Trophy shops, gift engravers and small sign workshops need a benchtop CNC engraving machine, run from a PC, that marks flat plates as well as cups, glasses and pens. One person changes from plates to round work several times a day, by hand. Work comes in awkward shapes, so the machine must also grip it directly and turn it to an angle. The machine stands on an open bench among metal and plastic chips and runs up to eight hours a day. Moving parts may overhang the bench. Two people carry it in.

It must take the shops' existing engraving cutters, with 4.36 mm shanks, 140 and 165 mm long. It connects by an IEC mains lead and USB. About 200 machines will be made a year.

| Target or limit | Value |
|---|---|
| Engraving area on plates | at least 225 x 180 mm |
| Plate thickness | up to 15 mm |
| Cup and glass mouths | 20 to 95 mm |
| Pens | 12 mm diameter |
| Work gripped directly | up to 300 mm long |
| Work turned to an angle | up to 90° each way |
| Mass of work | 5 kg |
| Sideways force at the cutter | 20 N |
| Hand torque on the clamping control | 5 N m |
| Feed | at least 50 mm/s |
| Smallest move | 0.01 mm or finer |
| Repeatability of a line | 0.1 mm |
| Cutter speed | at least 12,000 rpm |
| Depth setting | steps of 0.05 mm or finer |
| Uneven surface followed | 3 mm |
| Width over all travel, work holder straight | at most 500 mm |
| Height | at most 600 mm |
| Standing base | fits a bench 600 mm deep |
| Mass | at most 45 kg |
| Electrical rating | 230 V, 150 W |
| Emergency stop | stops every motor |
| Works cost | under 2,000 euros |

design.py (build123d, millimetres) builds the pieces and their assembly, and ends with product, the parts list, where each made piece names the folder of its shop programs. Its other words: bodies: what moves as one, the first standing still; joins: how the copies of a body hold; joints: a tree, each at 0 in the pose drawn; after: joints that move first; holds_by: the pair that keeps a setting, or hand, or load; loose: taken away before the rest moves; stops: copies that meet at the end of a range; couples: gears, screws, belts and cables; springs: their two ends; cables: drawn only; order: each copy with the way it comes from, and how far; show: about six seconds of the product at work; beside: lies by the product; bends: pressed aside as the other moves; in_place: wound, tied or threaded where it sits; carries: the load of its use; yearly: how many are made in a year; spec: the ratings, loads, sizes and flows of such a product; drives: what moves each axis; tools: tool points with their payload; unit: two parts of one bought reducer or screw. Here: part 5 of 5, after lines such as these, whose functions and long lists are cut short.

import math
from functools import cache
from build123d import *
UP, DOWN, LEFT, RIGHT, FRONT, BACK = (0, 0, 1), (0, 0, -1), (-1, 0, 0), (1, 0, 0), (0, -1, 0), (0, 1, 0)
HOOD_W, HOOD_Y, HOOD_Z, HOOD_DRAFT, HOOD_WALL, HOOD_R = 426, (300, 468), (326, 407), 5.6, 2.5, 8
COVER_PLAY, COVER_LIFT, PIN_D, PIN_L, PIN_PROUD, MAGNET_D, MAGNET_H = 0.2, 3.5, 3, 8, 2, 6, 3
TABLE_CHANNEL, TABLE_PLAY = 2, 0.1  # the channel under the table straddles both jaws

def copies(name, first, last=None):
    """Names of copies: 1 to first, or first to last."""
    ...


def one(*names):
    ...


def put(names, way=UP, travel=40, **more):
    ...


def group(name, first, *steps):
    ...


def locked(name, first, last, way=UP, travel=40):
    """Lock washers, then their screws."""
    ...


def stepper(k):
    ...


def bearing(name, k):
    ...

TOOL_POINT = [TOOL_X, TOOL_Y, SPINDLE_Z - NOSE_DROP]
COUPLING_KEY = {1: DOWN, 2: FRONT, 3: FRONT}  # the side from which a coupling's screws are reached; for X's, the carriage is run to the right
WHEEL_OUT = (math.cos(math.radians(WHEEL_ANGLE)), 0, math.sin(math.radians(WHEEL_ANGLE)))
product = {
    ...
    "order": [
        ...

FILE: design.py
        put("Coupling screw-5", COUPLING_KEY[3]),
        put("Motor drum-1", DOWN, 30), put("Hub set screw-2", RIGHT),
        {"put": ["Belt-1"], "in_place": "opened"},  # it is endless, and is stretched up the drum and over the pulley
        group("cutter", "Cutter-1", put("Cutter knob-1"), put("Short set screw-1", RIGHT)), put("@cutter", UP, 160),
        put("Head floor-1", DOWN, 80), *locked("Floor", 1, 2, DOWN, 20),
        put("Head cover-1", path=[[0, 0, COVER_LIFT], [0, -90, 0]]), put("Cutter hatch-1", UP, 90),
        put("Hood-1", UP, 100), put(copies("Hood screw", 4)),
        put("Swivel post-1"), put(copies("Post screw", 3)), put("Scale disc-1", UP, 30),
        group("vice", one("Vice screw", "Front vice nut", "Rear vice nut"), put("Jaw stud-1"), put("Front jaw-1"), put("Jaw washer-1", UP, 20), put("Dome nut-1", UP, 20),
              group("rotary drive", "Rear jaw-1",
                    group("worm", "Worm shaft-1", put("Worm-1", LEFT, 80), put("Short set screw-2", BACK)), put("@worm", RIGHT, 100),
                    put(bearing("Screw", 7), LEFT), put("E-clip-2", FRONT, 15), put("Bearing retainer-3", LEFT), put(copies("Retainer screw", 5, 6), LEFT),
                    put(stepper(4), RIGHT), put(copies("Motor screw", 17, 18) + copies("Box spacer", 2), RIGHT, 60), put("Short set screw-3", BACK),
                    put(bearing("Socket", 1), FRONT), put("Worm wheel-1", BACK, 50), put("Rotary spindle-1", FRONT, 100), put("Wheel set screw-2", UP, 50), put("Grease plug-1"),
                    put("Gear cover-1", BACK), put(copies("Gear cover screw", 4), BACK), put(bearing("Rotary", 1), BACK), put("Rotary locknut-1", BACK),
                    group("box", "Motor box-1", put("Grommet-1", BACK)), put("@box", RIGHT, 90), put(copies("Box screw", 2), RIGHT)),
              put("@rotary drive"), put("Nut set screw-1", BACK), put(copies("Jig pin", 4)),
              put("Vice beam-1", FRONT, 520), put("Gib-1", FRONT, 130), put("Gib-2", BACK, 130),
              put(copies("Gib screw", 8), LEFT), put(copies("Gib nut", 8), LEFT), put("Star knob-1", LEFT),
              put("Thrust collar-1", FRONT, 60), put("Thrust collar-2", BACK), put(copies("Collar set screw", 2)),
              group("front end", "Vice end plate-1", put("Vice bush-1", BACK)), put("@front end", FRONT), put(copies("End plate screw", 2), FRONT),
              group("rear end", "Vice end plate-2", put("Vice bush-2", FRONT)), put("@rear end", BACK), put(copies("End plate screw", 3, 4), BACK),
              put(one("Handwheel", "Handwheel cap", "Handwheel grip"), FRONT), put("Wheel set screw-1", WHEEL_OUT),
              put("Pedestal-1", DOWN), put(copies("Pedestal screw", 4), DOWN)),
        put("@vice", path=[[0, 0, 16], [0, -420, 0]]), put("Keeper screw-1", RIGHT), put("Keeper nut-1", RIGHT), put("Clamp lever-1", LEFT), put("Index pin-1"),
        group("electrics", "Bottom panel-1", put(copies("Foot nut", 4)), put([*copies("Standoff", 6), "Earth stud-2"], DOWN), put("Earth washer-2"), put("Earth nut-2"),
              put(copies("Panel nut", 3), BACK, 10), put(copies("Panel nut", 4, 5), RIGHT, 10), put(copies("Panel nut", 6, 7), LEFT, 10), put(copies("Panel nut", 8, 9), FRONT, 10),
              put(copies("Foot", 4), DOWN), put(copies("Foot screw", 4), DOWN), put("Power supply-1"), *locked("Supply", 1, 2, DOWN),
              group("board", "Main board-1", put(copies("Stepper driver", 4))), put("@board"), put(copies("Board screw", 6))),
        put("@electrics", DOWN, 50), *locked("Panel", 1, 3, FRONT), *locked("Panel", 4, 5, LEFT), *locked("Panel", 6, 7, RIGHT), *locked("Panel", 8, 9, BACK),
        group("table", "Table-1", put("Rule-1"), put(copies("Rule screw", 2)), put("Holding mat-1")), put("@table", path=[[0, 0, TABLE_CHANNEL + 1], [320, 0, 0]]),
        group("rotary cone", "Rotary cone-1", put(one("Cone shank", "Drive pin"), (0, 0.5, math.sqrt(0.75)))), put("@rotary cone", UP, 80),
        group("tail", "Tail cone-1", put("Tail shaft-1"), put("Tail spring-1"),
              group("tail bearings", "Tail housing-1", put(bearing("Tail", 1), DOWN), put(bearing("Tail", 2), DOWN)), put("@tail bearings"), put("Tail washer-1"), put("Tail screw-1")),
        put("@tail", UP, 80), put("Long cutter-1", BACK, 5),
    ],
    "show": [
        {"move": {"x": 70, "y": 60}, "seconds": 1}, {"move": {"z": -18.7, "spindle": 720}, "seconds": 0.7},
        {"move": {"x": 200, "spindle": 2160}, "seconds": 1.2, "steady": True}, {"move": {"y": 170, "spindle": 3600}, "seconds": 1, "steady": True},
        {"move": {"x": 70, "spindle": 5040}, "seconds": 1.2, "steady": True}, {"move": {"y": 60, "spindle": 6480}, "seconds": 1, "steady": True},
        {"move": {"z": 0, "spindle": 7200}, "seconds": 0.5}, {"move": {"x": 0, "y": 0, "rotary": 360}, "seconds": 1},
    ],
    "spec": {"grams": 32500, "size": [HOOD_W, None, 511], "volts": 230, "watts": 150,
             "loads": [{"on": "Cutter-1", "newtons": 20, "way": RIGHT, "at": TOOL_POINT}, {"joint": "handwheel", "newton_metres": 5}]},
}
